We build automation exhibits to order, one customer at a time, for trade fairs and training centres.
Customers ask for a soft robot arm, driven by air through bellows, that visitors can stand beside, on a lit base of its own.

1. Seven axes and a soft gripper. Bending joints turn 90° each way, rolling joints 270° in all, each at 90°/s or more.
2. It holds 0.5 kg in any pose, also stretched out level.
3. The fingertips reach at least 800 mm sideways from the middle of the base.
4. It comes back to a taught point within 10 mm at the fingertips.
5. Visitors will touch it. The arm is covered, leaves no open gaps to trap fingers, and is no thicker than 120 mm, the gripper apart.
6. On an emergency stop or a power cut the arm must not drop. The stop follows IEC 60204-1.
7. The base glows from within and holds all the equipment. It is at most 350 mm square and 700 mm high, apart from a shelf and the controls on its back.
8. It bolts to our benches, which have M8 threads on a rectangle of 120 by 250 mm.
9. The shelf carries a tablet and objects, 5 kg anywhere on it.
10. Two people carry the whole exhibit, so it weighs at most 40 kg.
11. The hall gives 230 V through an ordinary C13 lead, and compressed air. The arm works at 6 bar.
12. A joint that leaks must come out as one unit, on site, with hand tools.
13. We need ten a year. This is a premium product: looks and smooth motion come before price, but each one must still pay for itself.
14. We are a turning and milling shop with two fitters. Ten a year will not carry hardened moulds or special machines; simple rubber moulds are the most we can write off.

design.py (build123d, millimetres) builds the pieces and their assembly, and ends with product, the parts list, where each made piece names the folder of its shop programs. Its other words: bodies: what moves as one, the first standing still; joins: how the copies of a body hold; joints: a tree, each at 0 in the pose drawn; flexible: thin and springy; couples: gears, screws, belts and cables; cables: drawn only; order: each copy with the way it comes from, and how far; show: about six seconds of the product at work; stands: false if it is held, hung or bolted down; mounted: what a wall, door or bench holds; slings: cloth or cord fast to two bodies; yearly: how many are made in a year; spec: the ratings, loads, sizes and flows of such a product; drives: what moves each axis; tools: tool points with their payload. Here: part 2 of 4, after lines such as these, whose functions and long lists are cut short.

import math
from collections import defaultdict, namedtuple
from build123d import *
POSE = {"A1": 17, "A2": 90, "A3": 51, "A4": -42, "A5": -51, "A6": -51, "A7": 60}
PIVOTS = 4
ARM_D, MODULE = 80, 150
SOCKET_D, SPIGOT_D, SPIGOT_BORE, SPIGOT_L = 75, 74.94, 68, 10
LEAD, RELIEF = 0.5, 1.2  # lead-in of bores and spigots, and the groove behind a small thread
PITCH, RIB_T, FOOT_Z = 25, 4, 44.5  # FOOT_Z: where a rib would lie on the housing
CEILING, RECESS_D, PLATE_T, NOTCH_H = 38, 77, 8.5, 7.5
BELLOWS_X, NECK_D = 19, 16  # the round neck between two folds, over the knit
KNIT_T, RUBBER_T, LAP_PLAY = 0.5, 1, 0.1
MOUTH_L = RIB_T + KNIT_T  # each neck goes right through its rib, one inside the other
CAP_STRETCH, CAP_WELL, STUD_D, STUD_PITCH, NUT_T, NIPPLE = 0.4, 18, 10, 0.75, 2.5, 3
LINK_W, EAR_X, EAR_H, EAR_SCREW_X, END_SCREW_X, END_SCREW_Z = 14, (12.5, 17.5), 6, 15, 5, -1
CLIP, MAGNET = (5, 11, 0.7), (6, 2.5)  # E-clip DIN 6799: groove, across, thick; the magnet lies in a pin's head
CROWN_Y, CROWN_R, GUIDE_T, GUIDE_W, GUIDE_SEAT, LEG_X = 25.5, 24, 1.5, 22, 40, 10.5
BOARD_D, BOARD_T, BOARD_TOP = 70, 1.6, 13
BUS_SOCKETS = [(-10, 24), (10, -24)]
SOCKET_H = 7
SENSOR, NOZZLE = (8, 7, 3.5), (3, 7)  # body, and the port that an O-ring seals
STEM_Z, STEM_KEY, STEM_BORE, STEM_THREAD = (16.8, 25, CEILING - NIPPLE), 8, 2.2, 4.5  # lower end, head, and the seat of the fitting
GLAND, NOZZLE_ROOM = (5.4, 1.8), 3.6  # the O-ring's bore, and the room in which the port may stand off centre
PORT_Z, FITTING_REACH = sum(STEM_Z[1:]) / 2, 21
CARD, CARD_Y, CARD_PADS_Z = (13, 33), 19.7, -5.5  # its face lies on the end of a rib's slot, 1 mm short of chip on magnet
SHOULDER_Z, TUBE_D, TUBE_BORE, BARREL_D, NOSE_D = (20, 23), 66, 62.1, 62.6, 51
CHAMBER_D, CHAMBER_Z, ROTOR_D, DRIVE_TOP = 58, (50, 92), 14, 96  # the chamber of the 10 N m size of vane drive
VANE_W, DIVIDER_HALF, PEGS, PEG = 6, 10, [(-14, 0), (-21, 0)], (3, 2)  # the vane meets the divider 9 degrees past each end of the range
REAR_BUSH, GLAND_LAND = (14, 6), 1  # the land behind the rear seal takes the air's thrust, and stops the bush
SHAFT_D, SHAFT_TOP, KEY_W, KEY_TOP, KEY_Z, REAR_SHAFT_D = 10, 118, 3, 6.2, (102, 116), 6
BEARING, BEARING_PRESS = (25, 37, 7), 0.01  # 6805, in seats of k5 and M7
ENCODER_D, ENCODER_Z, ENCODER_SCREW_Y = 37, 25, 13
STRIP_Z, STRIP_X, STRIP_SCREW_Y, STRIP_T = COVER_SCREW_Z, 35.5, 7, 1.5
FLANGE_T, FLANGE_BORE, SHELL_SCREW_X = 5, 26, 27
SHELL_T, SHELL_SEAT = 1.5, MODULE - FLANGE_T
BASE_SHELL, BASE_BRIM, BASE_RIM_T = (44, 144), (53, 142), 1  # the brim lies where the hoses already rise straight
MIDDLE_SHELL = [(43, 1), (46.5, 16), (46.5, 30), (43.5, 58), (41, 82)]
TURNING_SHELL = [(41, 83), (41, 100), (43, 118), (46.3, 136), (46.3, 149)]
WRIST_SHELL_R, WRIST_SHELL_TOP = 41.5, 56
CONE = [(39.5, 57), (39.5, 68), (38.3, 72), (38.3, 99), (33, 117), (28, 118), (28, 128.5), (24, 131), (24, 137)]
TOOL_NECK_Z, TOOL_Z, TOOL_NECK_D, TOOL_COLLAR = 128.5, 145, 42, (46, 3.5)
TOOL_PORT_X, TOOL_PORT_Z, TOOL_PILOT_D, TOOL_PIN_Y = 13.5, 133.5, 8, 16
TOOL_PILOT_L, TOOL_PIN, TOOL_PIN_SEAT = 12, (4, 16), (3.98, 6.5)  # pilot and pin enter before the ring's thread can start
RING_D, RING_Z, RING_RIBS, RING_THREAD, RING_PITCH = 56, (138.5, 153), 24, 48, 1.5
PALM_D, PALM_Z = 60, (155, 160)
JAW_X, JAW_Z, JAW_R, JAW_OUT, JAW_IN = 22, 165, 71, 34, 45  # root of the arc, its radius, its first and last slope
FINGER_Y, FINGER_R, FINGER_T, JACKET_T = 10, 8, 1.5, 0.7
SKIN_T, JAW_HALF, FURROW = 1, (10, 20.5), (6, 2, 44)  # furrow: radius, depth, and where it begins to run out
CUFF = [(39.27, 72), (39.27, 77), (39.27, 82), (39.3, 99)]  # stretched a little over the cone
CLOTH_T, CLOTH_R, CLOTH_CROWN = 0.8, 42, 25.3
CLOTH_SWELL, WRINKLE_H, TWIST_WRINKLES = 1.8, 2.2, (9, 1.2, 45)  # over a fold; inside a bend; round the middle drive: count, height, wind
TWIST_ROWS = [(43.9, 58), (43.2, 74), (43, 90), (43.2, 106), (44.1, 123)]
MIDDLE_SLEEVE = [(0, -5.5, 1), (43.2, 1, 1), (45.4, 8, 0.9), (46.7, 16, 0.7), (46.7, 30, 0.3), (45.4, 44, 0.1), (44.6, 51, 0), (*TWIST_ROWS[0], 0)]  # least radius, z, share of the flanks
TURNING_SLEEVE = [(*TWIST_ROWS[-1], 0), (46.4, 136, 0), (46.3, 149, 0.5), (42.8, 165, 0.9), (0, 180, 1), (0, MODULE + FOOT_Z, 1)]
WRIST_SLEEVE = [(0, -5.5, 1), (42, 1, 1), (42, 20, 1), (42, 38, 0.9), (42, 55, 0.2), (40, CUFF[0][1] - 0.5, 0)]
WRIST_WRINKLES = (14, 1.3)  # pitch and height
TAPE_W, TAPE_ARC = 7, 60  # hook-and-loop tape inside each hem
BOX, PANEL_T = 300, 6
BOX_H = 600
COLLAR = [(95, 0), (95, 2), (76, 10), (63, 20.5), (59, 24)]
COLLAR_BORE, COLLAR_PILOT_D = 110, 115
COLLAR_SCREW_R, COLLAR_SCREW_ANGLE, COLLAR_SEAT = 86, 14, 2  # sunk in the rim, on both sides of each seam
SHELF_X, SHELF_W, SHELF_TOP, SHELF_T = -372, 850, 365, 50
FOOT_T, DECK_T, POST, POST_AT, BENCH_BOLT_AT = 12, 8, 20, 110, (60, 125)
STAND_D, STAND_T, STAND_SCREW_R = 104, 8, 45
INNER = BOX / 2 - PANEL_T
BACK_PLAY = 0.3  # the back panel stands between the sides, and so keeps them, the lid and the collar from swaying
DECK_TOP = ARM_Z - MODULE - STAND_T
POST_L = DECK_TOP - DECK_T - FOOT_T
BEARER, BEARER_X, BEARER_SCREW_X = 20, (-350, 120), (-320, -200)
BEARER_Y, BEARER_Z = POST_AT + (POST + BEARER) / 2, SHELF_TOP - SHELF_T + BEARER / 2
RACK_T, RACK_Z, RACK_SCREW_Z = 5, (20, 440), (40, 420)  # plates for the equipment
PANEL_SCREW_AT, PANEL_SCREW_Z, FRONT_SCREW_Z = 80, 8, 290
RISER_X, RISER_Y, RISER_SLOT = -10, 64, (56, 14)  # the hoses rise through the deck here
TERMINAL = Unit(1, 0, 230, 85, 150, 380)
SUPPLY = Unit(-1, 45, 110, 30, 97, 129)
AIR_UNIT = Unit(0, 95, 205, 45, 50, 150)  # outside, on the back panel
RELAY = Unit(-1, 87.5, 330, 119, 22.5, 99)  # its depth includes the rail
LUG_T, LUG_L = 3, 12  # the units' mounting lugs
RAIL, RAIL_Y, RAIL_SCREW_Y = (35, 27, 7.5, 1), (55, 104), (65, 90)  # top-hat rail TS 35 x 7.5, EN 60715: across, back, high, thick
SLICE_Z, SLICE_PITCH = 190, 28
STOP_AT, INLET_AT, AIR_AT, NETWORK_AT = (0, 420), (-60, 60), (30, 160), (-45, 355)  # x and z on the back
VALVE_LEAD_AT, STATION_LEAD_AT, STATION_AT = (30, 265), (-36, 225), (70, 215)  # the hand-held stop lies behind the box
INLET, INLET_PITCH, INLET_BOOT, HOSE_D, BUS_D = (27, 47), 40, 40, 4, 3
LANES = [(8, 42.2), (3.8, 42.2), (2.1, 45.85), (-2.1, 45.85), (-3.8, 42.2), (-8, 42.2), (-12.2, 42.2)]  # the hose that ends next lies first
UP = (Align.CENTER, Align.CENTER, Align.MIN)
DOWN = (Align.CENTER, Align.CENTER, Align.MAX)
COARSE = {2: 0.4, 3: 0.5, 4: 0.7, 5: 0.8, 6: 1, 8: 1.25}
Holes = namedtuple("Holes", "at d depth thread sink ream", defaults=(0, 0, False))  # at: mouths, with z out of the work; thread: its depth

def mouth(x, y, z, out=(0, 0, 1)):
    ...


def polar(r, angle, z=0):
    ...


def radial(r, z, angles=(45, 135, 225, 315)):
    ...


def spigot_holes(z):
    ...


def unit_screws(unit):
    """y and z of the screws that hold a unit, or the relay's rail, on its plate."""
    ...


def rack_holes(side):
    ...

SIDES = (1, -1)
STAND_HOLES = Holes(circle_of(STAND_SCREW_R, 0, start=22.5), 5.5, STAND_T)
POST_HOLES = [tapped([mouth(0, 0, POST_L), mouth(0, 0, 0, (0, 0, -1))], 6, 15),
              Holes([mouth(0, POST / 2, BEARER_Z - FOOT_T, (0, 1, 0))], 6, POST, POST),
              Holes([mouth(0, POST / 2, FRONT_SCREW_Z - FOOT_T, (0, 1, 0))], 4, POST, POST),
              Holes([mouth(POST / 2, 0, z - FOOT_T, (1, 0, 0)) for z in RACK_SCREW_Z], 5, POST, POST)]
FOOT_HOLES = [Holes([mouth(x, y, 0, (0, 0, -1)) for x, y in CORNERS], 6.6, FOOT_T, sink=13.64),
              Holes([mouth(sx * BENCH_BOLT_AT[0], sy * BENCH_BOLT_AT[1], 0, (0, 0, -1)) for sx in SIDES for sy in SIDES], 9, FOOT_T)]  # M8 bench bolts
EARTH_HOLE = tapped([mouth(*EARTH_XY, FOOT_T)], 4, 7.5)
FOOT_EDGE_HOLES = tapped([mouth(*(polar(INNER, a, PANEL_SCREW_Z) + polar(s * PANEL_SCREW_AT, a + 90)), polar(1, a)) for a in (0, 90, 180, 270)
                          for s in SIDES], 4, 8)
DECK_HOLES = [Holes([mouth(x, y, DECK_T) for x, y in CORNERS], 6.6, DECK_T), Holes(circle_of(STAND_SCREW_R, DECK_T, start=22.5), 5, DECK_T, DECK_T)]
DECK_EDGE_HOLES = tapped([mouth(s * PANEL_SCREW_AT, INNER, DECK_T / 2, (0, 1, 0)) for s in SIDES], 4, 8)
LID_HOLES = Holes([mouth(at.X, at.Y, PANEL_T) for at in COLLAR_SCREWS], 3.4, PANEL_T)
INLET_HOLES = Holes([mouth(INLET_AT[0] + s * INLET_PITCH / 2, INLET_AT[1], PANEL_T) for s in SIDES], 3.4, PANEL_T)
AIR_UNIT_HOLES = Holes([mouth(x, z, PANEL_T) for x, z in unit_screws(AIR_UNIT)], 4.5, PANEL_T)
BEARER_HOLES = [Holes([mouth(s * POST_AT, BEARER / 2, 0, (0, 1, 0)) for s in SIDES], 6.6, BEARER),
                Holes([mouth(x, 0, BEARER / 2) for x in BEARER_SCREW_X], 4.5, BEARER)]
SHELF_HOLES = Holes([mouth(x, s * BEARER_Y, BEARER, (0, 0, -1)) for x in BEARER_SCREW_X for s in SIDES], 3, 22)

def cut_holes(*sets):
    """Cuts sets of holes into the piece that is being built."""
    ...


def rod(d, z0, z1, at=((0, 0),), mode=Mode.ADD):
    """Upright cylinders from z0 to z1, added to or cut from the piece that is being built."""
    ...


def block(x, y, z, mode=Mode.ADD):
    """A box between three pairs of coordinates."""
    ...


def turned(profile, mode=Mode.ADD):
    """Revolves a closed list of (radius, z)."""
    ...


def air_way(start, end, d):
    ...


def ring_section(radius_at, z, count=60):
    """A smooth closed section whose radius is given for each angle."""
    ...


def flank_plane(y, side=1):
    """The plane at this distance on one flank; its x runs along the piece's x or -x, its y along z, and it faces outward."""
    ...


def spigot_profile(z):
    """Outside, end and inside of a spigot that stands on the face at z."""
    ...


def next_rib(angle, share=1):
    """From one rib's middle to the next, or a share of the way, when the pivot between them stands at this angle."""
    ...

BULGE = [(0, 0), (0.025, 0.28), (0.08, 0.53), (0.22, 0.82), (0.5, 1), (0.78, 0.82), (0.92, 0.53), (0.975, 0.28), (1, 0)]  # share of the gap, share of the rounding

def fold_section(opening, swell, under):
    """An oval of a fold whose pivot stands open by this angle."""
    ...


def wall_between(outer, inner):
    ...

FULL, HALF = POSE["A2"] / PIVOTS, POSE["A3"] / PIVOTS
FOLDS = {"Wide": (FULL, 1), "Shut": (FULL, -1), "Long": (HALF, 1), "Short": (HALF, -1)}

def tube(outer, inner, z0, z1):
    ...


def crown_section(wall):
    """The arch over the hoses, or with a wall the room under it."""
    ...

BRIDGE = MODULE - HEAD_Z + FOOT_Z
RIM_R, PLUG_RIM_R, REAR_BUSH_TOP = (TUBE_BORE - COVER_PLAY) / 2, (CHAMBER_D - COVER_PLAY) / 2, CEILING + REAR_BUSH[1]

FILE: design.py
def smooth_shell(rows):
    """Revolves a wall whose outside flows through the rows."""
    inner = [(r - SHELL_T, z) for r, z in rows]
    with BuildSketch(Plane.XZ) as section:
        with BuildLine():
            Spline(*rows)
            Spline(*inner)
            Line(rows[0], inner[0])
            Line(rows[-1], inner[-1])
        make_face()
    revolve(section.sketch, axis=Axis.Z)


def strip_outline(play=0):
    with BuildSketch() as outline:
        SlotCenterToCenter(2 * STRIP_SCREW_Y, 7 + 2 * play)
    return outline.sketch


STRIP_PLANE = Plane(origin=(STRIP_X, 0, STRIP_Z), x_dir=(0, 1, 0), z_dir=(1, 0, 0))


def strip_boss(r):
    """The boss by which a fixed shell is screwed to its drive, with the slot in which the clamp strip lies."""
    with BuildPart(mode=Mode.PRIVATE) as boss:
        extrude(STRIP_PLANE.offset(-12) * strip_outline(3.5), 30)
        rod(2 * r - SHELL_T, 0, MODULE, mode=Mode.INTERSECT)
        rod(TUBE_D, 0, MODULE, mode=Mode.SUBTRACT)
    add(boss.part)
    extrude(STRIP_PLANE * strip_outline(2), 20, mode=Mode.SUBTRACT)
    cut_holes(Holes([STRIP_PLANE.shift_origin(Vector(STRIP_X, s * STRIP_SCREW_Y, STRIP_Z)) for s in SIDES], 3.4, 8))


def make_clamp_strip():
    with BuildPart() as strip:
        extrude(strip_outline(), STRIP_T)
        rod(3.4, 0, STRIP_T, [(s * STRIP_SCREW_Y, 0) for s in SIDES], Mode.SUBTRACT)
    return strip.part


def make_middle_shell():
    with BuildPart() as shell:
        smooth_shell(MIDDLE_SHELL)
        turned([(ARM_D / 2 + 0.2, 1), (42.5, 1), (42.9, 3), (ARM_D / 2 + 0.2, 3)])  # centres it on the carrier
        strip_boss(45)
        for side in SIDES:
            with BuildSketch(flank_plane(22, side)):
                with Locations((0, 7)):
                    RectangleRounded(28, 20, 2)  # the bundle comes in, and passes under a strap
                with BuildLine():
                    FilletPolyline((-13, 28), (13, 28), (-8, 62), (-14, 78), (-28, 78), (-29, 56), radius=2, close=True)
                make_face()
            extrude(amount=ARM_D / 2, mode=Mode.SUBTRACT)
    return shell.part


def shell_bosses():
    """The two bosses by which a turning shell hangs under its flange."""
    bosses = [(s * SHELL_SCREW_X, 0) for s in SIDES]
    rod(7.5, SHELL_SEAT - 9, SHELL_SEAT, bosses)
    rod(2.3, SHELL_SEAT - 9, SHELL_SEAT, bosses, Mode.SUBTRACT)


def make_turning_shell():
    with BuildPart() as shell:
        smooth_shell(TURNING_SHELL)
        with BuildSketch(Plane.XY.offset(SHELL_SEAT - 2)):
            Circle(TURNING_SHELL[-1][0] - SHELL_T / 2)
            Rectangle(2 * ARM_D, 30, mode=Mode.INTERSECT)
            Circle(20, mode=Mode.SUBTRACT)
        extrude(amount=2)
        shell_bosses()
    return shell.part


def lane_window():
    """The opening that the hoses fill on one flank; it is high enough for the plug of the bus, which goes through first."""
    with BuildSketch() as outline:
        for row in sorted({y for x, y in LANES}):
            across = [x for x, y in LANES if y == row]
            with Locations(((min(across) + max(across)) / 2, row)):
                SlotCenterToCenter(max(across) - min(across), HOSE_D + 0.8)
    return outline.sketch


def make_base_shell():
    """Turns with A1 in the collar's mouth; its brim keeps fingers out of the box, and its rim keeps them from between hoses and collar."""
    with BuildPart() as shell:
        (r, top), (brim_r, brim_z) = BASE_SHELL, BASE_BRIM
        turned([(20, SHELL_SEAT - 3), (r - 2, SHELL_SEAT - 3), (r - 2, brim_z - 2), (brim_r, brim_z - 2), (brim_r, MODULE),
                (brim_r - BASE_RIM_T, MODULE), (brim_r - BASE_RIM_T, brim_z), (r, brim_z), (r, top - 1),
                (r - 1, top),
                (ARM_D / 2, top), (ARM_D / 2, SHELL_SEAT), (20, SHELL_SEAT)])
        for side in SIDES:
            extrude(Rot(0, 0, 90 - 90 * side) * lane_window(), MODULE, mode=Mode.SUBTRACT)  # the hoses rise here
        shell_bosses()
    return shell.part


def make_wrist_shell():
    with BuildPart() as shell:
        rod(2 * WRIST_SHELL_R, 0, WRIST_SHELL_TOP)
        for side in SIDES:
            with BuildPart() as hump:
                extrude(Rot(0, 0, 90 - 90 * side) * crown_section(0), WRIST_SHELL_TOP - 6)
                chamfer(hump.edges().sort_by(Axis.Z)[-1], 10)
        rod(ARM_D + 0.4, 0, WRIST_SHELL_TOP, mode=Mode.SUBTRACT)
        for side in SIDES:
            with BuildPart(mode=Mode.SUBTRACT) as room:
                extrude(Rot(0, 0, 90 - 90 * side) * crown_section(GUIDE_T), WRIST_SHELL_TOP - 6 - 0.6)
                chamfer(room.edges().sort_by(Axis.Z)[-1], 10)
        strip_boss(WRIST_SHELL_R + 0.3)
    return shell.part


def make_wrist_cone():
    with BuildPart() as cone:
        bore = TOOL_NECK_D / 2 + 0.1
        inside = [(bore, CONE[-1][1]), (bore, TOOL_NECK_Z), (26.5, TOOL_NECK_Z - 0.2), (26.5, 116.5), (31.7, 115.8), (36.8, 98.8), (36.8, 71.5),
                  (38, 67.5), (38, CONE[0][1])]
        turned(CONE + inside)
        for s in SIDES:
            block((s * 15, s * 30), (-5, 5), (TOOL_NECK_Z - 1, CONE[-1][1]), Mode.SUBTRACT)  # room for the fittings
            with BuildSketch(Plane.YZ.offset(s * 24)):
                with Locations((0, 112)):
                    SlotOverall(20, 7, rotation=90)  # a jaw's hose comes out
            extrude(amount=s * 16, mode=Mode.SUBTRACT)
        cut_holes(Holes(radial(30, TOOL_PORT_Z, (90, 270)), 6.2, 6.5), Holes(radial(30, TOOL_PORT_Z, (90, 270)), 3.4, 10))
    return cone.part


# ================================================================ pincer
JAW_TURN = JAW_OUT + JAW_IN
JAW_L = JAW_R * math.radians(JAW_TURN)
PLUG_L, PLUG_R, BARB = 9, FINGER_R - FINGER_T + 0.3, (0.4, 2.5)  # at each end of a finger; the barb's height and length
FINGER_RING = (5, 0.2, 0.3)  # width, bite and wall: crimped behind the barb, it squeezes rubber and knit by 23%


def along_finger(length):
    """The section of a finger this far from its root; the finger curls toward -x."""
    return Pos(-JAW_R, 0, 0) * Rot(0, -math.degrees(length / JAW_R), 0) * Pos(JAW_R, 0, 0)


JAW_ROOT = Pos(JAW_X, 0, JAW_Z) * Rot(0, JAW_OUT, 0)


def arc_rod(r, start, length):
    with BuildPart(mode=Mode.PRIVATE) as part:
        with BuildSketch(along_finger(start)):
            Circle(r)
        revolve(axis=Axis((-JAW_R, 0, 0), (0, -1, 0)), revolution_arc=math.degrees(length / JAW_R))
    return part.part


def make_finger():
    """A length of straight tube, which the air holds curled. Vented, it springs back and opens its jaw:
    a pair is nearly twice as stiff as the skin, whose back then wrinkles."""
    return wall_between(arc_rod(FINGER_R, 0, JAW_L), arc_rod(FINGER_R - FINGER_T, 0, JAW_L))


def make_finger_jacket():
    """Knitted straight, elastic on the back, and firm on the palm side and round about: air curls the finger."""
    return wall_between(arc_rod(FINGER_R + JACKET_T, 0, JAW_L), arc_rod(FINGER_R, 0, JAW_L))


def make_finger_ring():
    width, bite, wall = FINGER_RING
    bore = 2 * (FINGER_R + JACKET_T - bite)
    return tube(bore + 2 * wall, bore, -width / 2, width / 2)


def finger_plug(start, way):
    """A barbed plug that enters a finger at this length, toward its tip (1) or its root (-1)."""
    high, long = BARB
    with BuildPart(mode=Mode.PRIVATE) as plug:
        add(arc_rod(PLUG_R, min(start, start + way * (PLUG_L - long)), PLUG_L - long))
        with Locations(along_finger(start + way * (PLUG_L - long)) * Rot(90 - 90 * way, 0, 0)):
            Cone(PLUG_R + high, PLUG_R - high, long, align=UP)
    return plug.part


GALLERY_DEPTH = 11.5  # under the roots of the fingers, well inside the palm
THREAD_END, PALM_PILOT_R = PALM_Z[0] - 2.5, TOOL_PILOT_D / 2 - 0.2
PILOT_END, PIN_PROUD = TOOL_Z - TOOL_PILOT_L, TOOL_PIN[1] - TOOL_PIN_SEAT[1]
PALM_PROFILE = [(0, PILOT_END), (PALM_PILOT_R - 1, PILOT_END), (PALM_PILOT_R, PILOT_END + 1), (PALM_PILOT_R, TOOL_Z),
                (RING_THREAD / 2 - 1, TOOL_Z),
                (RING_THREAD / 2, TOOL_Z + 1), (RING_THREAD / 2, THREAD_END), (RING_THREAD / 2 - 1.2, THREAD_END), (RING_THREAD / 2 - 1.2, PALM_Z[0]),
                (PALM_D / 2, PALM_Z[0]),
                (PALM_D / 2 - 3, PALM_Z[1]), (0, PALM_Z[1])]


def make_pincer_body():
    with BuildPart() as body:
        roots = [Rot(0, 0, turn) * JAW_ROOT * Pos(0, s * FINGER_Y, 0) for turn in (0, 180) for s in SIDES]
        with Locations(*roots):
            Cylinder(FINGER_R + 1, 11, align=DOWN)  # the shoulder for finger, knit and ring
            add(finger_plug(0, 1))
        rod(ARM_D, TOOL_Z, PALM_Z[0], mode=Mode.SUBTRACT)
        turned(PALM_PROFILE)
        with Locations(*[root * Pos(0, 0, -GALLERY_DEPTH) for root in roots]):
            Cylinder(1.4, GALLERY_DEPTH + PLUG_L + 1, align=UP, mode=Mode.SUBTRACT)
        gallery = (JAW_ROOT * Pos(0, 0, -GALLERY_DEPTH)).position
        for s in SIDES:  # air ways from each port to its two fingers
            air_way(Vector(s * (TOOL_PORT_X - 0.2), 0, TOOL_Z - 1), Vector(s * gallery.X, 0, gallery.Z), 2.6)
            with Locations((s * gallery.X, 0, gallery.Z)):
                Cylinder(1.6, 2 * FINGER_Y + 3.4, rotation=(90, 0, 0), mode=Mode.SUBTRACT)
        rod(TOOL_PIN[0] + 0.3, TOOL_Z, TOOL_Z + PIN_PROUD + 1, [(0, TOOL_PIN_Y)], Mode.SUBTRACT)
    return body.part


TIP_L = 8


def jaw_section(place, half_x, half_y, outer_r, inner_r, under):
    """A rounded section of a jaw's skin; its outer corners are on +x."""
    with BuildSketch() as section:
        Rectangle(2 * (half_x - under), 2 * (half_y - under))
        fillet(section.vertices().group_by(Axis.X)[-1], outer_r - under)
        fillet(section.vertices().group_by(Axis.X)[0], inner_r - under)
    return place * section.sketch


def furrow(under):
    """Where the skin sinks in between the two fingers: up the back of a jaw, over its tip and down the palm side."""
    radius, depth, start = FURROW
    out, end = JAW_HALF[0] + radius - depth, JAW_L + TIP_L - JAW_HALF[0]
    on = lambda length, x, z=0: (along_finger(length) * Pos(x, 0, z)).position
    with BuildPart(mode=Mode.PRIVATE) as groove:
        with BuildLine() as path:
            sides = [ThreePointArc(on(start, s * out), on((start + end) / 2, s * out), on(end, s * out)) for s in SIDES]
            ThreePointArc(on(end, out), on(end, 0, out), on(end, -out))
            for s, side in zip(SIDES, sides):
                TangentArc(side @ 0, on(start - 18, s * (out + 3.5)), tangent=-(side % 0))
        with BuildSketch(Plane(path.wire() @ 0, z_dir=path.wire() % 0, x_dir=(0, 1, 0))):
            Circle(radius + under)
        sweep(path=path.wire())
    return groove.part


def make_jaw_tip():
    """Shuts the two fingers of a jaw and keeps them side by side."""
    with BuildPart() as tip:
        with BuildSketch(along_finger(JAW_L)):
            SlotCenterToCenter(2 * FINGER_Y, 2 * (FINGER_R + JACKET_T), rotation=90)
        extrude(amount=TIP_L - 2)
        fillet(tip.faces().sort_by(Axis(along_finger(JAW_L).position, Plane(along_finger(JAW_L)).z_dir))[-1].edges(), 5.5)
        add(furrow(SKIN_T + 0.2), mode=Mode.SUBTRACT)
        with Locations((0, FINGER_Y, 0), (0, -FINGER_Y, 0)):
            add(finger_plug(JAW_L, -1))
    return tip.part


CROTCH_Z, CROTCH = PALM_Z[1] + 4, (38, 27, 22)  # the skin where the jaws part: half sizes and corner radius


def jaw_body(under):
    x, y = JAW_HALF
    rows = [(Pos(CROTCH[0] / 2, 0, CROTCH_Z), CROTCH[0] / 2, *CROTCH[1:], 2),
            (JAW_ROOT * along_finger(11) * Rot(0, -14, 0), x + 3.5, y + 3, 15, 6)]
    rows.append((JAW_ROOT * along_finger(JAW_L * 0.26), x + 0.8, y + 0.6, 10.5, 8.5))
    rows += [(JAW_ROOT * along_finger(JAW_L * share), x, y, 9, 9) for share in (0.4, 0.55, 0.7, 0.85, 1)]
    with BuildPart(mode=Mode.PRIVATE) as body:
        loft([jaw_section(*row, under) for row in rows])
        with BuildPart() as dome:
            end = Plane(rows[-1][0])
            extrude(jaw_section(*rows[-1], under), TIP_L - under)
            fillet(dome.faces().sort_by(Axis(end.origin, end.z_dir))[-1].edges(), TIP_L - 1 - under)
        add(JAW_ROOT * furrow(under), mode=Mode.SUBTRACT)
    return body.part


def make_jaw_skin():
    # The skin is moulded as a cuff and two jaws, as they sit, and bonded into one
    with BuildPart() as skin:
        add(jaw_body(0))
        add(jaw_body(SKIN_T), mode=Mode.SUBTRACT)
    return skin.part


def rounded_radius(half_x, half_y, corner, angle):
    """How far the outline of a rounded rectangle lies from its middle."""
    c, s = abs(math.cos(math.radians(angle))), abs(math.sin(math.radians(angle)))
    x, y = half_x - corner, half_y - corner
    if half_x * s <= y * c:
        return half_x / c
    if half_y * c <= x * s:
        return half_y / s
    return x * c + y * s + math.sqrt(corner**2 - (x * s - y * c) ** 2)


def cuff_body(under):
    rows = [(r, r, r, z) for r, z in CUFF] + [(39.2, 38.1, 38, 118), (38.6, 36.6, 35.5, 136), (38.2, 34, 31, 150), (38, 31.6, 27, 157), (*CROTCH, CROTCH_Z)]
    with BuildPart(mode=Mode.PRIVATE) as body:
        loft([ring_section(lambda a: rounded_radius(x - under, y - under, corner - under, a), z) for x, y, corner, z in rows])
    return body.part


def make_cuff():
    with BuildPart() as cuff:
        add(cuff_body(0))
        add(cuff_body(SKIN_T), mode=Mode.SUBTRACT)
    return cuff.part


# ================================================================ sleeve
def cloth_radius(angle):
    """The cloth runs round the arm and straight across to the crown of each hose guide."""
    a = math.radians(min(angle % 180, 180 - angle % 180))
    lean = math.asin((CLOTH_R - CLOTH_CROWN) / CROWN_Y)
    if a <= lean:
        return CLOTH_R
    if a <= math.atan2(CROWN_Y + CLOTH_CROWN * math.sin(lean), CLOTH_CROWN * math.cos(lean)):
        return CLOTH_R / math.cos(a - lean)
    return CROWN_Y * math.sin(a) + math.sqrt(CLOTH_CROWN**2 - (CROWN_Y * math.cos(a)) ** 2)


def cloth(sections):
    """The cloth through these sections, each a place and its radius at every angle."""
    bodies = []
    for more in (CLOTH_T, 0):
        with BuildPart(mode=Mode.PRIVATE) as body:
            loft([place * ring_section(lambda a: radius(a) + more, 0) for place, radius in sections])
        bodies.append(body.part)
    return wall_between(*bodies)


def bent_sleeve(angle, wrinkles):
    """Taut over the crest of the open fold, and gathered on the shut side."""
    def radius(share):
        def at(a):
            ray, swell = polar(1, a), math.sin(math.pi * share)
            gathered = math.sin(math.pi * wrinkles * share) ** 2 * (1 + 0.35 * math.sin(math.radians(5 * a)) * math.cos(math.pi * share))
            return cloth_radius(a) + CLOTH_SWELL * swell * min(1, 1.5 * ray.X**2 + 0.2 * abs(ray.X)) + WRINKLE_H * gathered * max(0, -ray.X) ** 1.5
        return at

    return cloth([(next_rib(angle, k / 12), radius(k / 12)) for k in range(13)])


def make_tight_sleeve_panel():
    return bent_sleeve(FULL, 1)


def make_sleeve_panel():
    return bent_sleeve(HALF, 2)


def make_straight_sleeve_panel():
    return cloth([(Pos(0, 0, z), cloth_radius) for z in (-BRIDGE, 0)])


def make_twist_band():
    """The loose part over the waist of the middle drive, with the slanting wrinkles of its twist."""
    count, high, wind = TWIST_WRINKLES

    def radius(r, share):
        return lambda a: r + high * math.sin(math.pi * share) * (1 + math.cos(math.radians(count * (a + wind * share)))) / 2

    rows = between_rows(TWIST_ROWS, 3)
    return cloth([(Pos(0, 0, z), radius(r, k / (len(rows) - 1))) for k, (r, z) in enumerate(rows)])


def between_rows(rows, steps):
    return [tuple(u + (v - u) * k / steps for u, v in zip(a, b)) for a, b in zip(rows, rows[1:]) for k in range(steps)] + rows[-1:]


def shell_radius(least, flanks):
    """Round over a drive's shell, and drawn out toward the flanks where it lies on the hoses."""
    least, crown = least or CLOTH_R, cloth_radius(90)
    return lambda a: least + flanks * (cloth_radius(a) - CLOTH_R) * (crown - least) / (crown - CLOTH_R)


def shaped_sleeve(rows):
    return cloth([(Pos(0, 0, z), shell_radius(least, flanks)) for least, z, flanks in rows])


def make_middle_sleeve():
    return shaped_sleeve(MIDDLE_SLEEVE)


def make_turning_sleeve():
    return shaped_sleeve(TURNING_SLEEVE)


def make_wrist_sleeve():
    """The spare length lies in rings behind the pincer's cuff."""
    (pitch, high), start = WRIST_WRINKLES, WRIST_SLEEVE[1][1]
    rows = WRIST_SLEEVE[:1] + between_rows(WRIST_SLEEVE[1:], 5)

    def radius(least, z, flanks):
        plain, fade = shell_radius(least, flanks), max(0, math.sin(math.pi * (z - start) / (rows[-1][1] - start))) ** 0.5
        return lambda a: plain(a) + high * fade * math.sin(math.pi * z / pitch + 0.8 * math.sin(math.radians(2 * a))) ** 2

    return cloth([(Pos(0, 0, row[1]), radius(*row)) for row in rows])


def make_sleeve_tape():
    with BuildPart() as tape:
        with BuildSketch(Plane.XZ.rotated((0, 0, -TAPE_ARC / 2))):
            with Locations((ARM_D / 2, 0)):
                Rectangle(CLOTH_R - ARM_D / 2, TAPE_W, align=Align.MIN)
        revolve(axis=Axis.Z, revolution_arc=TAPE_ARC)
    return tape.part


# ================================================================ box
STAND_PROFILE = [(SPIGOT_BORE / 2, -STAND_T), (STAND_D / 2, -STAND_T), (STAND_D / 2, -LEAD), (STAND_D / 2 - LEAD, 0), *spigot_profile(0)]


def make_arm_stand():
    with BuildPart() as stand:
        turned(STAND_PROFILE)
        cut_holes(STAND_HOLES, *spigot_holes(0))
    return stand.part


def make_post():
    with BuildPart() as post:
        Box(POST, POST, POST_L, align=UP)
        cut_holes(*POST_HOLES)
    return post.part


def foot_outline():
    with BuildSketch() as outline:
        RectangleRounded(2 * INNER, 2 * INNER, 3)
    return outline.sketch


def make_foot_plate():
    with BuildPart() as plate:
        extrude(foot_outline(), FOOT_T)
        cut_holes(*FOOT_HOLES, FOOT_EDGE_HOLES, EARTH_HOLE)
    return plate.part


RISER_SLOTS = [(RISER_X - 17, s * RISER_Y) for s in SIDES]


def deck_outline():
    edge = POST_AT + POST / 2
    with BuildSketch() as outline:
        with Locations((0, (INNER - edge) / 2)):
            RectangleRounded(2 * edge, INNER + edge, 3)
        with Locations(*RISER_SLOTS):
            SlotOverall(*RISER_SLOT, mode=Mode.SUBTRACT)
    return outline.sketch


def make_deck():
    with BuildPart() as deck:
        extrude(deck_outline(), DECK_T)
        cut_holes(*DECK_HOLES, DECK_EDGE_HOLES)
    return deck.part


def rack_outline():
    """Seen from +x."""
    with BuildSketch() as outline:
        with Locations((0, sum(RACK_Z) / 2)):
            RectangleRounded(2 * POST_AT + POST, RACK_Z[1] - RACK_Z[0], 3)
        with Locations(*[(s * POST_AT, z) for s in SIDES for z in RACK_SCREW_Z]):
            Circle(5.5 / 2, mode=Mode.SUBTRACT)
    return outline.sketch


def sheet(outline, thickness, *holes):
    with BuildPart() as part:
        extrude(outline, thickness)
        cut_holes(*holes)
    return part.part


def make_valve_plate():
    return sheet(rack_outline(), RACK_T, rack_holes(1))


def make_supply_plate():
    return sheet(rack_outline(), RACK_T, rack_holes(-1))


def panel_outline(left, right, which):
    """Seen from outside; it reaches this far to the left and right of the box's middle."""
    with BuildSketch() as outline:
        with Locations((-left, 0)):
            Rectangle(left + right, BOX_H - PANEL_T, align=Align.MIN)
        with Locations(*[(s * PANEL_SCREW_AT, z) for s in SIDES for z in [PANEL_SCREW_Z] + [DECK_TOP - DECK_T / 2] * (which == "back")]):
            Circle(4.5 / 2, mode=Mode.SUBTRACT)
        if which == "front":
            with Locations(*[(s * POST_AT, FRONT_SCREW_Z) for s in SIDES]):
                Circle(4.5 / 2, mode=Mode.SUBTRACT)
        if which == "left":
            with Locations(*[(s * BEARER_Y, BEARER_Z) for s in SIDES]):
                Rectangle(BEARER + 0.6, BEARER + 0.6, mode=Mode.SUBTRACT)
        if which == "back":
            with Locations(STOP_AT, NETWORK_AT):
                Circle(22.3 / 2, mode=Mode.SUBTRACT)  # 22 mm push-button hole, IEC 60947-5-1
            with Locations(VALVE_LEAD_AT, STATION_LEAD_AT):
                Circle(12.3 / 2, mode=Mode.SUBTRACT)
            with Locations(AIR_AT):
                Circle(16.3 / 2, mode=Mode.SUBTRACT)
            with Locations(INLET_AT):
                RectangleRounded(INLET[0] + 0.5, INLET[1] + 0.5, 2, mode=Mode.SUBTRACT)  # IEC 60320 C14 inlet with fuse and switch
            with Locations((0, 116), (0, 540)), GridLocations(1, 14, 1, 4):
                SlotOverall(120, 6, mode=Mode.SUBTRACT)  # vents
    return outline.sketch


WALLS = {"Front panel": (BOX / 2, BOX / 2, "front"), "Back panel": (INNER - BACK_PLAY, INNER - BACK_PLAY, "back"),
         "Left panel": (BOX / 2, INNER, "left"), "Right panel": (INNER, BOX / 2, "right")}


def make_front_panel():
    return sheet(panel_outline(*WALLS["Front panel"]), PANEL_T)


def make_left_panel():
    return sheet(panel_outline(*WALLS["Left panel"]), PANEL_T)


def make_right_panel():
    return sheet(panel_outline(*WALLS["Right panel"]), PANEL_T)


def make_back_panel():
    return sheet(panel_outline(*WALLS["Back panel"]), PANEL_T, INLET_HOLES, AIR_UNIT_HOLES)


def lid_outline():
    with BuildSketch() as outline:
        Rectangle(BOX, BOX)
        Circle(COLLAR_PILOT_D / 2 + 0.3, mode=Mode.SUBTRACT)
    return outline.sketch


def make_lid():
    return sheet(lid_outline(), PANEL_T, LID_HOLES)


def make_collar_half():
    with BuildPart() as collar:
        bore, pilot = COLLAR_BORE / 2, COLLAR_PILOT_D / 2
        with BuildSketch(Plane.XZ):
            with BuildLine():
                Spline(*COLLAR[1:])
                Polyline(COLLAR[-1], (bore, COLLAR[-1][1]), (bore, -3), (pilot - LEAD, -3), (pilot, LEAD - 3), (pilot, 20.5), (60, 18.5), (72, 7),
                         (74, 0), COLLAR[0], COLLAR[1])
            make_face()
        revolve(axis=Axis.Z, revolution_arc=180)
        block((-BOX, BOX), (0, 0.2), (-5, 30), Mode.SUBTRACT)  # the seam
        seats = [tuple(polar(COLLAR_SCREW_R, a))[:2] for a in (COLLAR_SCREW_ANGLE, 180 - COLLAR_SCREW_ANGLE)]
        rod(6.4, COLLAR_SEAT, COLLAR[-1][1], seats, Mode.SUBTRACT)
        rod(3.6, 0, COLLAR_SEAT, seats, Mode.SUBTRACT)
    return collar.part


def make_bearer():
    with BuildPart() as bearer:
        with BuildSketch(Plane.YZ.offset(BEARER_X[0])):
            Rectangle(BEARER, BEARER)
        extrude(amount=BEARER_X[1] - BEARER_X[0])
        cut_holes(*BEARER_HOLES)
    return bearer.part


def shelf_outline():
    with BuildSketch() as outline:
        with Locations((SHELF_X / 2, 0)):
            RectangleRounded(-SHELF_X, SHELF_W, 2)
        Rectangle(BOX + 1, BOX + 1, mode=Mode.SUBTRACT)
        with Locations(*[(-BOX / 2 + 4, s * (BOX / 2 - 4)) for s in SIDES]):
            Circle(6.5, mode=Mode.SUBTRACT)  # room for the box's corners
    return outline.sketch


def shelf_grooves():
    with BuildSketch() as outline:
        with Locations(*[((BEARER_X[0] - 8 - BOX / 2 + 10) / 2, s * BEARER_Y) for s in SIDES]):
            RectangleRounded(8 - BEARER_X[0] - BOX / 2 + 10, BEARER + 0.4, 6.5)
    return outline.sketch


def shelf_pockets():
    with BuildSketch() as outline:
        with Locations(*[(SHELF_X / 2, s * 288) for s in SIDES]):
            RectangleRounded(-SHELF_X - 50, 224, 15)
        with Locations(((SHELF_X - BOX / 2) / 2, 0)):
            RectangleRounded(-SHELF_X - BOX / 2 - 50, 190, 15)
    return outline.sketch


SHELF_POCKET = 36


def make_shelf():
    with BuildPart() as shelf:
        extrude(shelf_outline(), SHELF_T)
        extrude(shelf_grooves(), BEARER, mode=Mode.SUBTRACT)
        extrude(shelf_pockets(), SHELF_POCKET, mode=Mode.SUBTRACT)
        cut_holes(SHELF_HOLES)
    return shelf.part


# ================================================================ bought parts
HEADS = {"ISO4762": {2: (3.8, 2, 1.5), 3: (5.5, 3, 2.5), 4: (7, 4, 3), 5: (8.5, 5, 4), 6: (10, 6, 5)},
         "ISO7380": {3: (5.7, 1.65, 2), 4: (7.6, 2.2, 2.5), 5: (9.5, 2.75, 3), 6: (10.5, 3.3, 4)},
         "ISO10642": {3: (6.72, 1.86, 2), 6: (13.44, 3.72, 4)}, "TAPPING": {2.9: (5.5, 2.4, 2), 3.9: (7.5, 3.1, 2.5)}}  # across, high, key
SCREWS = {"Screw M2x6": "ISO4762 M2x6", "Screw M2x8": "ISO4762 M2x8", "Screw M3x6": "ISO7380 M3x6", "Screw M3x8": "ISO7380 M3x8",
          "Screw M3x12": "ISO4762 M3x12", "Screw M3x14": "ISO4762 M3x14", "Screw M3x18": "ISO4762 M3x18", "Screw M4x16": "ISO7380 M4x16",
          "Screw M4x6": "ISO4762 M4x6", "Screw M4x8": "ISO4762 M4x8", "Screw M4x12": "ISO4762 M4x12", "Screw M4x20": "ISO4762 M4x20",
          "Screw M5x16": "ISO4762 M5x16", "Screw M6x20": "ISO4762 M6x20", "Screw M6x35": "ISO7380 M6x35", "Panel screw M4x12": "ISO7380 M4x12",
          "Sunk screw M3x6": "ISO10642 M3x6", "Sunk screw M3x8": "ISO10642 M3x8", "End link screw M3x8": "ISO4762 M3x8",
          "Sunk screw M6x25": "ISO10642 M6x25", "Collar screw M3x12": "ISO7380 M3x12", "Tapping screw 2.9x13": "TAPPING 2.9x13", "Tapping screw 3.9x38": "TAPPING 3.9x38"}


def make_screw(name):
    kind, size = name.split()
    d, length = (float(v) for v in size.lstrip("M").split("x"))
    across, high, key = HEADS[kind][d]
    shank = [(0, -length), (0.38 * d, -length), (d / 2, 0.12 * d - length)]
    head = {"ISO4762": [(d / 2, 0), (across / 2, 0), (across / 2, 0.9 * high), (across / 2 - 0.08 * high, high), (0, high)],
            "ISO10642": [(d / 2, -high), (across / 2, 0), (0, 0)]}.get(kind, [(d / 2, 0), (across / 2, 0), (across / 2, 0.2 * high),
                                                                              (0.42 * across, 0.6 * high), (0.25 * across, high), (0, high)])
    with BuildPart() as screw:
        turned(shank + head)
        with BuildSketch(Plane.XY.offset(head[-1][1])):
            RegularPolygon(key / 2, 6, major_radius=False)
        extrude(amount=-0.55 * high, mode=Mode.SUBTRACT)
    return screw.part


def hexagon(across, z0, z1):
    with BuildSketch(Plane.XY.offset(z0)) as section:
        RegularPolygon(across / 2, 6, major_radius=False)
    extrude(section.sketch, z1 - z0)


def make_thin_nut(d, across, high):
    with BuildPart() as nut:
        hexagon(across, 0, high)
        rod(d, 0, high, mode=Mode.SUBTRACT)
    return nut.part


def make_lock_nut(d, across, key_high, high):
    with BuildPart() as nut:
        hexagon(across, 0, key_high)
        turned([(0, key_high), (0.47 * across, key_high), (0.4 * across, high), (0, high)])
        rod(d, 0, high, mode=Mode.SUBTRACT)
    return nut.part


def make_clip():
    with BuildPart() as clip:
        with BuildSketch():
            Circle(CLIP[1] / 2)
            Circle(CLIP[0] / 2, mode=Mode.SUBTRACT)
            Polygon((0, -2.05), (1.4, -2.05), (6, -3.2), (6, 3.2), (1.4, 2.05), (0, 2.05), align=None, mode=Mode.SUBTRACT)
            with Locations(polar(2.3, 115), polar(2.3, -115)):
                Circle(1.5, mode=Mode.SUBTRACT)
        extrude(amount=CLIP[2])
    return clip.part


def make_dowel(d, length):
    with BuildPart() as pin:
        rod(d, 0, length)
        chamfer(pin.edges().filter_by(GeomType.CIRCLE), d / 10)
    return pin.part


def make_standoff(d, across, z0, z1):
    with BuildPart() as standoff:
        hexagon(across, z0, z1)
        rod(d, z1, z1 + d + 2)
        rod(d, z0, z0 + 2 * d + 1, mode=Mode.SUBTRACT)
    return standoff.part

def standoff_threads(d, z0, z1):
    return [axial(True, d, COARSE[d], z1, z1 + d + 2), axial(False, d, COARSE[d], z0, z0 + 2 * d + 1)]


STANDOFF, SHORT_STANDOFF, PANEL_STANDOFF = (3, 5.5, BOARD_TOP, CEILING), (3, 5.5, BOARD_TOP + NIPPLE, CEILING), (4, 7, 0, INNER - POST_AT - POST / 2)


def make_banjo():
    """A ring with a sealing washer on each face, and a push-in arm that reaches toward the window."""
    with BuildPart() as banjo:
        rod(10, *STEM_Z[1:])
        port = mouth(0, FITTING_REACH, PORT_Z, (0, 1, 0))
        with Locations(port):
            Cylinder(4, FITTING_REACH, align=DOWN)
        rod(5.1, *STEM_Z[1:], mode=Mode.SUBTRACT)
        rod(7, STEM_Z[1] + 2, STEM_Z[2] - 2, mode=Mode.SUBTRACT)
        cut_holes(Holes([port], HOSE_D, 13), Holes([port], 2.5, FITTING_REACH))
    return banjo.part


ELBOW_H, ELBOW_REACH, ELBOW_THREAD = 10.5, 9, 3.5


def make_elbow():
    with BuildPart() as elbow:
        rod(8, 0, 7)
        rod(5, -ELBOW_THREAD, 0)
        with Locations((0, 0, ELBOW_H)):
            Sphere(3.7)
        rod(6, 7, ELBOW_H)
        with Locations(mouth(0, ELBOW_REACH, ELBOW_H, (0, 1, 0))):
            Cylinder(2.4, ELBOW_REACH, align=DOWN)
        rod(2.4, -ELBOW_THREAD, ELBOW_H + 1, mode=Mode.SUBTRACT)
        cut_holes(Holes([mouth(0, ELBOW_REACH, ELBOW_H, (0, 1, 0))], 2.5, ELBOW_REACH))
    return elbow.part


def make_pressure_sensor():
    with BuildPart() as sensor:
        Box(*SENSOR, align=UP)
        rod(NOZZLE[0], SENSOR[2], SENSOR[2] + NOZZLE[1])
    return sensor.part


def make_socket(ways):
    """A keyed 1.25 mm socket with its plug in it."""
    with BuildPart() as socket:
        half = (1.25 * ways + 3.25) / 2
        block((-2.1, 2.1), (-half, half), (0, 4.2))
        block((-1.6, 1.6), (0.9 - half, half - 0.9), (4.2, SOCKET_H))
        block((1.6, 2.6), (-1.5, 1.5), (3, SOCKET_H))
    return socket.part


def make_magnet():
    with BuildPart() as magnet:
        rod(MAGNET[0], 0, MAGNET[1])
    return magnet.part


def make_o_ring(bore, cord):
    with BuildPart() as ring:
        Torus((bore + cord) / 2, cord / 2)
    return ring.part


VANE_PLAY = 0.03  # its moulded-on lip wipes the chamber


def make_vane_divider():
    with BuildPart() as divider:
        with BuildSketch(Plane.XY.offset(CHAMBER_Z[0])):
            Circle(CHAMBER_D / 2)
            Polygon((0, 0), polar(ARM_D, 180 - DIVIDER_HALF), polar(ARM_D, 180 + DIVIDER_HALF), align=None, mode=Mode.INTERSECT)
            Circle(ROTOR_D / 2 + VANE_PLAY, mode=Mode.SUBTRACT)
        extrude(amount=CHAMBER_Z[1] - CHAMBER_Z[0])
        rod(PEG[0] - 0.04, CHAMBER_Z[0] - PEG[1], CHAMBER_Z[1] + PEG[1], PEGS)
    return divider.part


def make_vane_shaft():
    with BuildPart() as shaft:
        rod(REAR_SHAFT_D, ENCODER_Z + 2, CEILING)
        rod(SHAFT_D, CEILING, SHAFT_TOP)
        chamfer(shaft.edges().sort_by(Axis.Z)[-1], LEAD)
        with BuildSketch(Plane.XY.offset(CHAMBER_Z[0] + VANE_PLAY)):
            Circle(CHAMBER_D / 2 - VANE_PLAY)
            Rectangle(CHAMBER_D, VANE_W, align=(Align.MIN, Align.CENTER), mode=Mode.INTERSECT)
            Circle(ROTOR_D / 2)
        extrude(amount=CHAMBER_Z[1] - CHAMBER_Z[0] - 2 * VANE_PLAY)
        add(make_key(), mode=Mode.SUBTRACT)
    return shaft.part


def make_key():
    with BuildPart(mode=Mode.PRIVATE) as key:
        with BuildSketch(Plane.YZ.offset(KEY_TOP - KEY_W)):
            with Locations((0, sum(KEY_Z) / 2)):
                SlotOverall(KEY_Z[1] - KEY_Z[0], KEY_W, rotation=90)
        extrude(amount=KEY_W)
    return key.part


def make_rear_bush():
    return tube(REAR_BUSH[0] + 0.03, SHAFT_D + 0.04, CEILING, REAR_BUSH_TOP)


def make_encoder():
    with BuildPart() as encoder:
        rod(ENCODER_D, ENCODER_Z, CEILING)
        rod(18.4, ENCODER_Z + 1.5, CEILING, mode=Mode.SUBTRACT)
        rod(3.4, ENCODER_Z, CEILING, [(0, s * ENCODER_SCREW_Y) for s in SIDES], Mode.SUBTRACT)
    return encoder.part


def make_encoder_rotor():
    return tube(18, REAR_SHAFT_D, ENCODER_Z + 2, CEILING - 1)


def make_inner_ring():
    with BuildPart() as ring:
        turned([(12.5, 0), (14.2, 0), (14.2, 2.5), (14.4, 2.5), (14.4, 4.5), (14.2, 4.5), (14.2, BEARING[2]), (12.5, BEARING[2])])
    return ring.part


def make_outer_ring():
    with BuildPart() as ring:
        turned([(16.8, 0), (18.5, 0), (18.5, BEARING[2]), (16.8, BEARING[2]), (16.8, 6.7), (14.25, 6.7), (14.25, 4.55), (14.45, 4.55), (14.45, 2.45),
                (14.25, 2.45), (14.25, 0.3), (16.8, 0.3)])
    return ring.part


def unit_lugs(unit):
    """The plate by which a unit is screwed on from the front; it lies on z = 0, and its y is the box's z."""
    block((-unit.width / 2, unit.width / 2), (-unit.height / 2 - LUG_L, unit.height / 2 + LUG_L), (0, LUG_T))
    rod(4.5, 0, LUG_T, [(y - unit.y, z - unit.z) for y, z in unit_screws(unit)], Mode.SUBTRACT)


def unit_case(unit):
    block((-unit.width / 2, unit.width / 2), (-unit.height / 2, unit.height / 2), (0, unit.depth))
    block((4 - unit.width / 2, unit.width / 2 - 4), (unit.height / 2 - 16, unit.height / 2 - 4), (unit.depth - 3, unit.depth), Mode.SUBTRACT)  # terminals
    unit_lugs(unit)


def make_rail():
    across, back, high, thick = RAIL
    with BuildPart() as rail:
        x = [y - RELAY.y for y in RAIL_Y]
        block(x, (-across / 2, across / 2), (high - thick, high))
        block(x, (-back / 2, back / 2), (0, high))
        block(x, (thick - back / 2, back / 2 - thick), (thick, high), Mode.SUBTRACT)
        rod(4.5, 0, thick, [(y - RELAY.y, 0) for y in RAIL_SCREW_Y], Mode.SUBTRACT)
    return rail.part


def make_safety_relay():
    """Its foot hooks behind both flanges of the rail."""
    across, back, high, thick = RAIL
    with BuildPart() as relay:
        x = (-RELAY.width / 2, RELAY.width / 2)
        block(x, (-RELAY.height / 2, RELAY.height / 2), (high - 3, RELAY.depth))
        block(x, (0.6 - across / 2, across / 2 - 0.6), (0, high), Mode.SUBTRACT)
        block(x, (-across / 2, across / 2), (high - thick, high), Mode.SUBTRACT)
        block(x, (-across / 2 - 3, -across / 2 - 1.5), (0, high + 12), Mode.SUBTRACT)  # the latch springs back into this slot
    return relay.part


def make_grommet():
    with BuildPart() as grommet:
        for more, z0, z1 in ((0, 0, DECK_T), (3, DECK_T, DECK_T + 1.5), (1.6, -1.5, 0)):
            with BuildSketch(Plane.XY.offset(z0)):
                SlotOverall(RISER_SLOT[0] + more, RISER_SLOT[1] + more)
                SlotOverall(RISER_SLOT[0] - 4, RISER_SLOT[1] - 4, mode=Mode.SUBTRACT)
            extrude(amount=z1 - z0)
    return grommet.part


def make_unit(unit):
    with BuildPart() as part:
        unit_case(unit)
    return part.part


def make_power_supply():
    """Potted, with moulded-in leads: it has no open terminals."""
    with BuildPart() as part:
        Box(SUPPLY.width, SUPPLY.height, SUPPLY.depth - 3, align=UP)
        unit_lugs(SUPPLY)
    return part.part


def make_air_unit():
    with BuildPart() as part:
        unit = AIR_UNIT
        block((-unit.width / 2, unit.width / 2), (-20, 35), (0, unit.depth))
        unit_lugs(unit)
        with Locations(mouth(0, 5, unit.depth)):
            Cylinder(11, 14, align=UP)  # hand valve
        with Locations(mouth(0, -20, 27, (0, -1, 0))):
            Cylinder(17, 52, align=UP)  # filter bowl
        with Locations(mouth(0, 35, 27, (0, 1, 0))):
            Cylinder(15, 38, align=UP)  # regulator knob
    return part.part


def make_valve_terminal():
    with BuildPart() as part:
        unit = TERMINAL
        unit_case(unit)
        first = SLICE_Z - unit.z
        for k in range(9):
            block((-unit.width, unit.width), (first + (k - 0.5) * SLICE_PITCH - 0.5, first + (k - 0.5) * SLICE_PITCH + 0.5), (35, unit.depth), Mode.SUBTRACT)
        ports = [(s * RISER_Y, first + k * SLICE_PITCH) for k in range(8) for s in SIDES]
        rod(12, unit.depth, unit.depth + 8, ports)  # G1/8 push-in fittings
        rod(HOSE_D, unit.depth, unit.depth + 8, ports, Mode.SUBTRACT)
    return part.part


def make_lamp():
    with BuildPart() as lamp:
        block((0, 4), (-6, 6), (60, 400))
    return lamp.part


def make_stop_button():
    with BuildPart() as button:
        turned([(0, -45), (10, -45), (10, -14), (11, -14), (11, 0), (15, 0), (15, 6), (9, 8), (9, 18), (20, 20), (20, 27), (14, 31), (0, 32)])
    return button.part


def make_air_inlet():
    with BuildPart() as inlet:
        hexagon(19, 0, 6)
        rod(16, -22, 0)
        rod(13, 6, 12)
        rod(8, -22, 12, mode=Mode.SUBTRACT)
    return inlet.part


def make_network_socket():
    with BuildPart() as socket:
        rod(27, 0, 3)
        rod(22, -24, 0)
        for z in ((-12, 3), (-24, -14)):
            block((-6, 6), (-5, 4), z, Mode.SUBTRACT)  # RJ45, IEC 60603-7
    return socket.part


GLAND_THREAD = 12


def make_cable_gland():
    with BuildPart() as gland:
        hexagon(15, 0, 3.5)
        turned([(2.25, -GLAND_THREAD), (6, -GLAND_THREAD), (6, 5.5), (8.3, 5.5), (8.3, 16), (6, 22), (2.25, 22)])
        rod(4.5, 0, 3.5, mode=Mode.SUBTRACT)
    return gland.part


def make_stop_station():
    with BuildPart() as station:
        with BuildSketch():
            RectangleRounded(110, 66, 8)
        extrude(amount=50)
        with Locations((-22, 0, 50)):
            Cylinder(9, 16, align=UP)
            with Locations((0, 0, 16)):
                Cone(20, 15, 12, align=UP)  # mushroom
        rod(24, 50, 57, [(28, 0)])  # reset
    return station.part


def make_mains_inlet():
    with BuildPart() as inlet:
        with BuildSketch():
            SlotOverall(50, 22)
            RectangleRounded(INLET[0] + 4, INLET[1] + 4, 2)
        extrude(amount=3)
        with BuildSketch():
            RectangleRounded(*INLET, 2)
        extrude(amount=-INLET_BOOT)  # body, and the boot over its tabs
        block((-12, 12), (-21, -5), (-14, 3), Mode.SUBTRACT)
        block((-12, 12), (-3, 5), (3, 4))  # fuse drawer
        block((-10, 10), (9, 21), (3, 7))  # switch
        for x, y in ((-7, -15), (0, -11), (7, -15)):
            block((x - 1, x + 1), (y - 2, y + 2), (-14, -1))
        rod(3.4, 0, 3, [(s * INLET_PITCH / 2, 0) for s in SIDES], Mode.SUBTRACT)
    return inlet.part


def make_toothed_washer():
    with BuildPart() as washer:
        with BuildSketch():
            Circle(4)
            Circle(4.3 / 2, mode=Mode.SUBTRACT)
            with PolarLocations(4, 10):
                Rectangle(1.8, 0.8, mode=Mode.SUBTRACT)
        extrude(amount=0.5)
    return washer.part


def make_earth_lug():
    with BuildPart() as lug:
        rod(8, 0, 0.8)
        block((0, 16), (-2, 2), (0, 0.8))
        rod(4.3, 0, 1, mode=Mode.SUBTRACT)
    return lug.part


# ================================================================ where each copy stands, what it moves with, and when it goes in
PLACES, BODIES = defaultdict(list), defaultdict(list)
JOINS, JOINTS, COUPLES, DRIVES, SLINGS, FLOWS, ORDER = [], [], [], [], [], [], []
WORLD, FLIP = Location(), Rot(180, 0, 0)


def air_moment():
    """Area times lever of the room inside the knit, as a mean over the height of a fold. It holds for lifting out of a full bend, where the load is greatest;
    a straight segment gives a sixth less."""
    beyond = PITCH / 2 * math.sin(math.radians(FULL / 2))
    faces = [fold_section(-FULL, swell, KNIT_T).face() for share, swell in BULGE]
    rows = [(share, face.area * (beyond + face.center().X)) for (share, swell), face in zip(BULGE, faces)]
    return sum((b[0] - a[0]) * (a[1] + b[1]) / 2 for a, b in zip(rows, rows[1:]))


BELLOWS_NM = 0.95 * 0.6e-3 * air_moment()  # about each pivot at 6 bar; rubber, sleeve and bushes take 5%
VANE_NM = 0.9 * 0.6e-3 * (CHAMBER_Z[1] - CHAMBER_Z[0]) * (CHAMBER_D**2 - ROTOR_D**2) / 8  # the seals take 10%
JAW_NM = 2 * 0.6e-3 * math.pi * (FINGER_R - FINGER_T) ** 2 * FINGER_R - 0.3  # two fingers at 6 bar, less their own spring
RATED = 5 / 6  # steady work at 5 bar


def put(piece, at, body):
    PLACES[piece].append(at)
    BODIES[body].append(f"{piece}-{len(PLACES[piece])}")
    return BODIES[body][-1]


def spot(frame, x=0, y=0, z=0):
    return [round(v, 3) for v in (frame * Pos(x, y, z)).position]


def way(frame, x=0, y=0, z=1):
    return [round(v, 6) for v in ((frame * Pos(x, y, z)).position - frame.position).normalized()]


def step(copies, frame, direction=(0, 0, 1), travel=30):
    return {"put": [copies] if isinstance(copies, str) else copies, "from": way(frame, *direction), "travel": travel}


def group(name, steps, frame, direction=(0, 0, 1), travel=30):
    return [{"group": name, "steps": steps}, step("@" + name, frame, direction, travel)]


def screws(piece, frame, mouths, body, lift=0, travel=25):
    """Screws in these holes; those that come from one side go in at one step."""
    steps = {}
    for place in mouths:
        at = frame * place.location * Pos(0, 0, lift)
        steps.setdefault(tuple(round(v, 3) for v in way(at)), step([], at, travel=travel))["put"].append(put(piece, at, body))
    return list(steps.values())


def clocking_pin(frame, z, on, body):
    at = frame * spigot_holes(z)[1].at[0].location
    pin = put("Clocking pin", at * Pos(0, 0, -4), body)
    JOINS.append([pin, on, "press"])
    return step(pin, at, travel=8)


def fittings(frame, body, bay):
    """Each chamber's fitting, on its hollow screw; a socket spanner reaches it from the module's open end."""
    steps = []
    for x, y, turn in bay.ports:
        at = frame * Pos(x, y, bay.lift) * Rot(0, 0, turn)
        steps += [step(put("Banjo fitting", at, body), at, (0, 0, -1), 45), step(put("Sensor stem", at * Rot(0, 0, 90), body), at, (0, 0, -1), 45),
                  step(put("O-ring", at * Pos(0, 0, STEM_Z[0] + GLAND[1] / 2), body), at, (0, 0, -1), 5)]
    return steps


def electronics(name, frame, body, bay):
    """Standoffs and the board in a module's lower end."""
    top = frame * Pos(0, 0, BOARD_TOP + bay.lift)
    standoffs = [put("Short standoff" if bay.lift else "Standoff", frame * Pos(x, y, 0), body) for x, y in bay.standoffs]
    board = put(bay.board, top * Pos(0, 0, -BOARD_T), body)
    parts = [put("Pressure sensor", top * Pos(x, y, 0), body) for x, y, turn in bay.ports]
    parts += [put("Bus end" if name == "A7" and y > 0 else "Bus socket", top * Pos(x, y, 0) * Rot(0, 0, 180 * (y > 0)), body) for x, y in BUS_SOCKETS]
    parts += [put("Encoder socket", top * Pos(x, y, 0) * Rot(0, 0, 90), body) for x, y in bay.sockets]
    JOINS.extend([part, board, "solder"] for part in parts)
    return [step(standoffs, frame, (0, 0, -1), 45),
            *group(name + " board", [{"put": [board]}, step(parts, frame, travel=5)], frame, (0, 0, -1), 45),
            *screws("Screw M3x6", top, [mouth(x, y, -BOARD_T, (0, 0, -1)) for x, y in bay.standoffs], body)]


def guides(piece, frame, body, legs):
    """A guide on each flank, screwed to the ears of the links at these heights."""
    steps = []
    for side in SIDES:
        at = frame * Rot(0, 0, 90 - 90 * side)
        steps += [step(put(piece, at, body), at, (0, 1, 0), 20),
                  *screws("Screw M2x6", at, [mouth(s * EAR_SCREW_X, GUIDE_SEAT, z, (0, 1, 0)) for z in legs for s in SIDES], body)]
    return steps


def bellows(name, side, ribs, bodies):
    """One bellows, finished and proof-tested on the bench: four folds lapped and bonded, the knit drawn over, a cap crimped into each end."""
    kind = next(kind for kind, sizes in FOLDS.items() if sizes == (abs(POSE[name]) / PIVOTS, side))
    at = [rib * Rot(0, 0, 180 * (POSE[name] < 0)) for rib in ribs]
    folds = [put(kind + " fold", at[k], bodies[k]) for k in range(PIVOTS)]
    knits = [put(kind + " end" * (k == PIVOTS - 1) + " fold sheath", at[k], bodies[k]) for k in range(PIVOTS)]
    SLINGS.extend([copy, bodies[k], bodies[k + 1]] for k in range(PIVOTS) for copy in (folds[k], knits[k]))
    JOINS.extend([a, b, "glue"] for a, b in zip(folds, folds[1:]))
    JOINS.extend([a, b, "sew"] for a, b in zip(knits, knits[1:]))
    steps = [{"put": folds[:1]}, *[step(folds[k], at[k], travel=7) for k in range(1, PIVOTS)], *[{"put": [knit], "along": rubber} for knit, rubber in zip(knits, folds)]]
    for end, place, pieces in ((0, at[0], ("Crimp ring", "Port cap")), (-1, at[-1] * FLIP, ("Small crimp ring", "Blind cap"))):
        well = place * Pos(side * BELLOWS_X, 0, RIB_T / 2 - MOUTH_L)
        ring, cap = (put(piece, well, bodies[end]) for piece in pieces)
        JOINS.extend([[ring, knits[end], "crimp"], [folds[end], cap, "crimp"]])
        steps += [step(ring, well, (0, 0, -1), 8), step(cap, well, (0, 0, -1), 14)]
    FLOWS.append({"of": "air", "bar": 6, "bore": 2, "in": spot(at[0], side * BELLOWS_X, 0, PORT_Z - FOOT_Z), "out": spot(at[-2], side * BELLOWS_X, 0, RIB_T)})
    return group(f"{name} {kind.lower()} bellows", steps, ribs[0], travel=15), knits, [folds[0], cap]


def card_place(rib):
    return rib * flank_plane(CARD_Y - BOARD_T).location
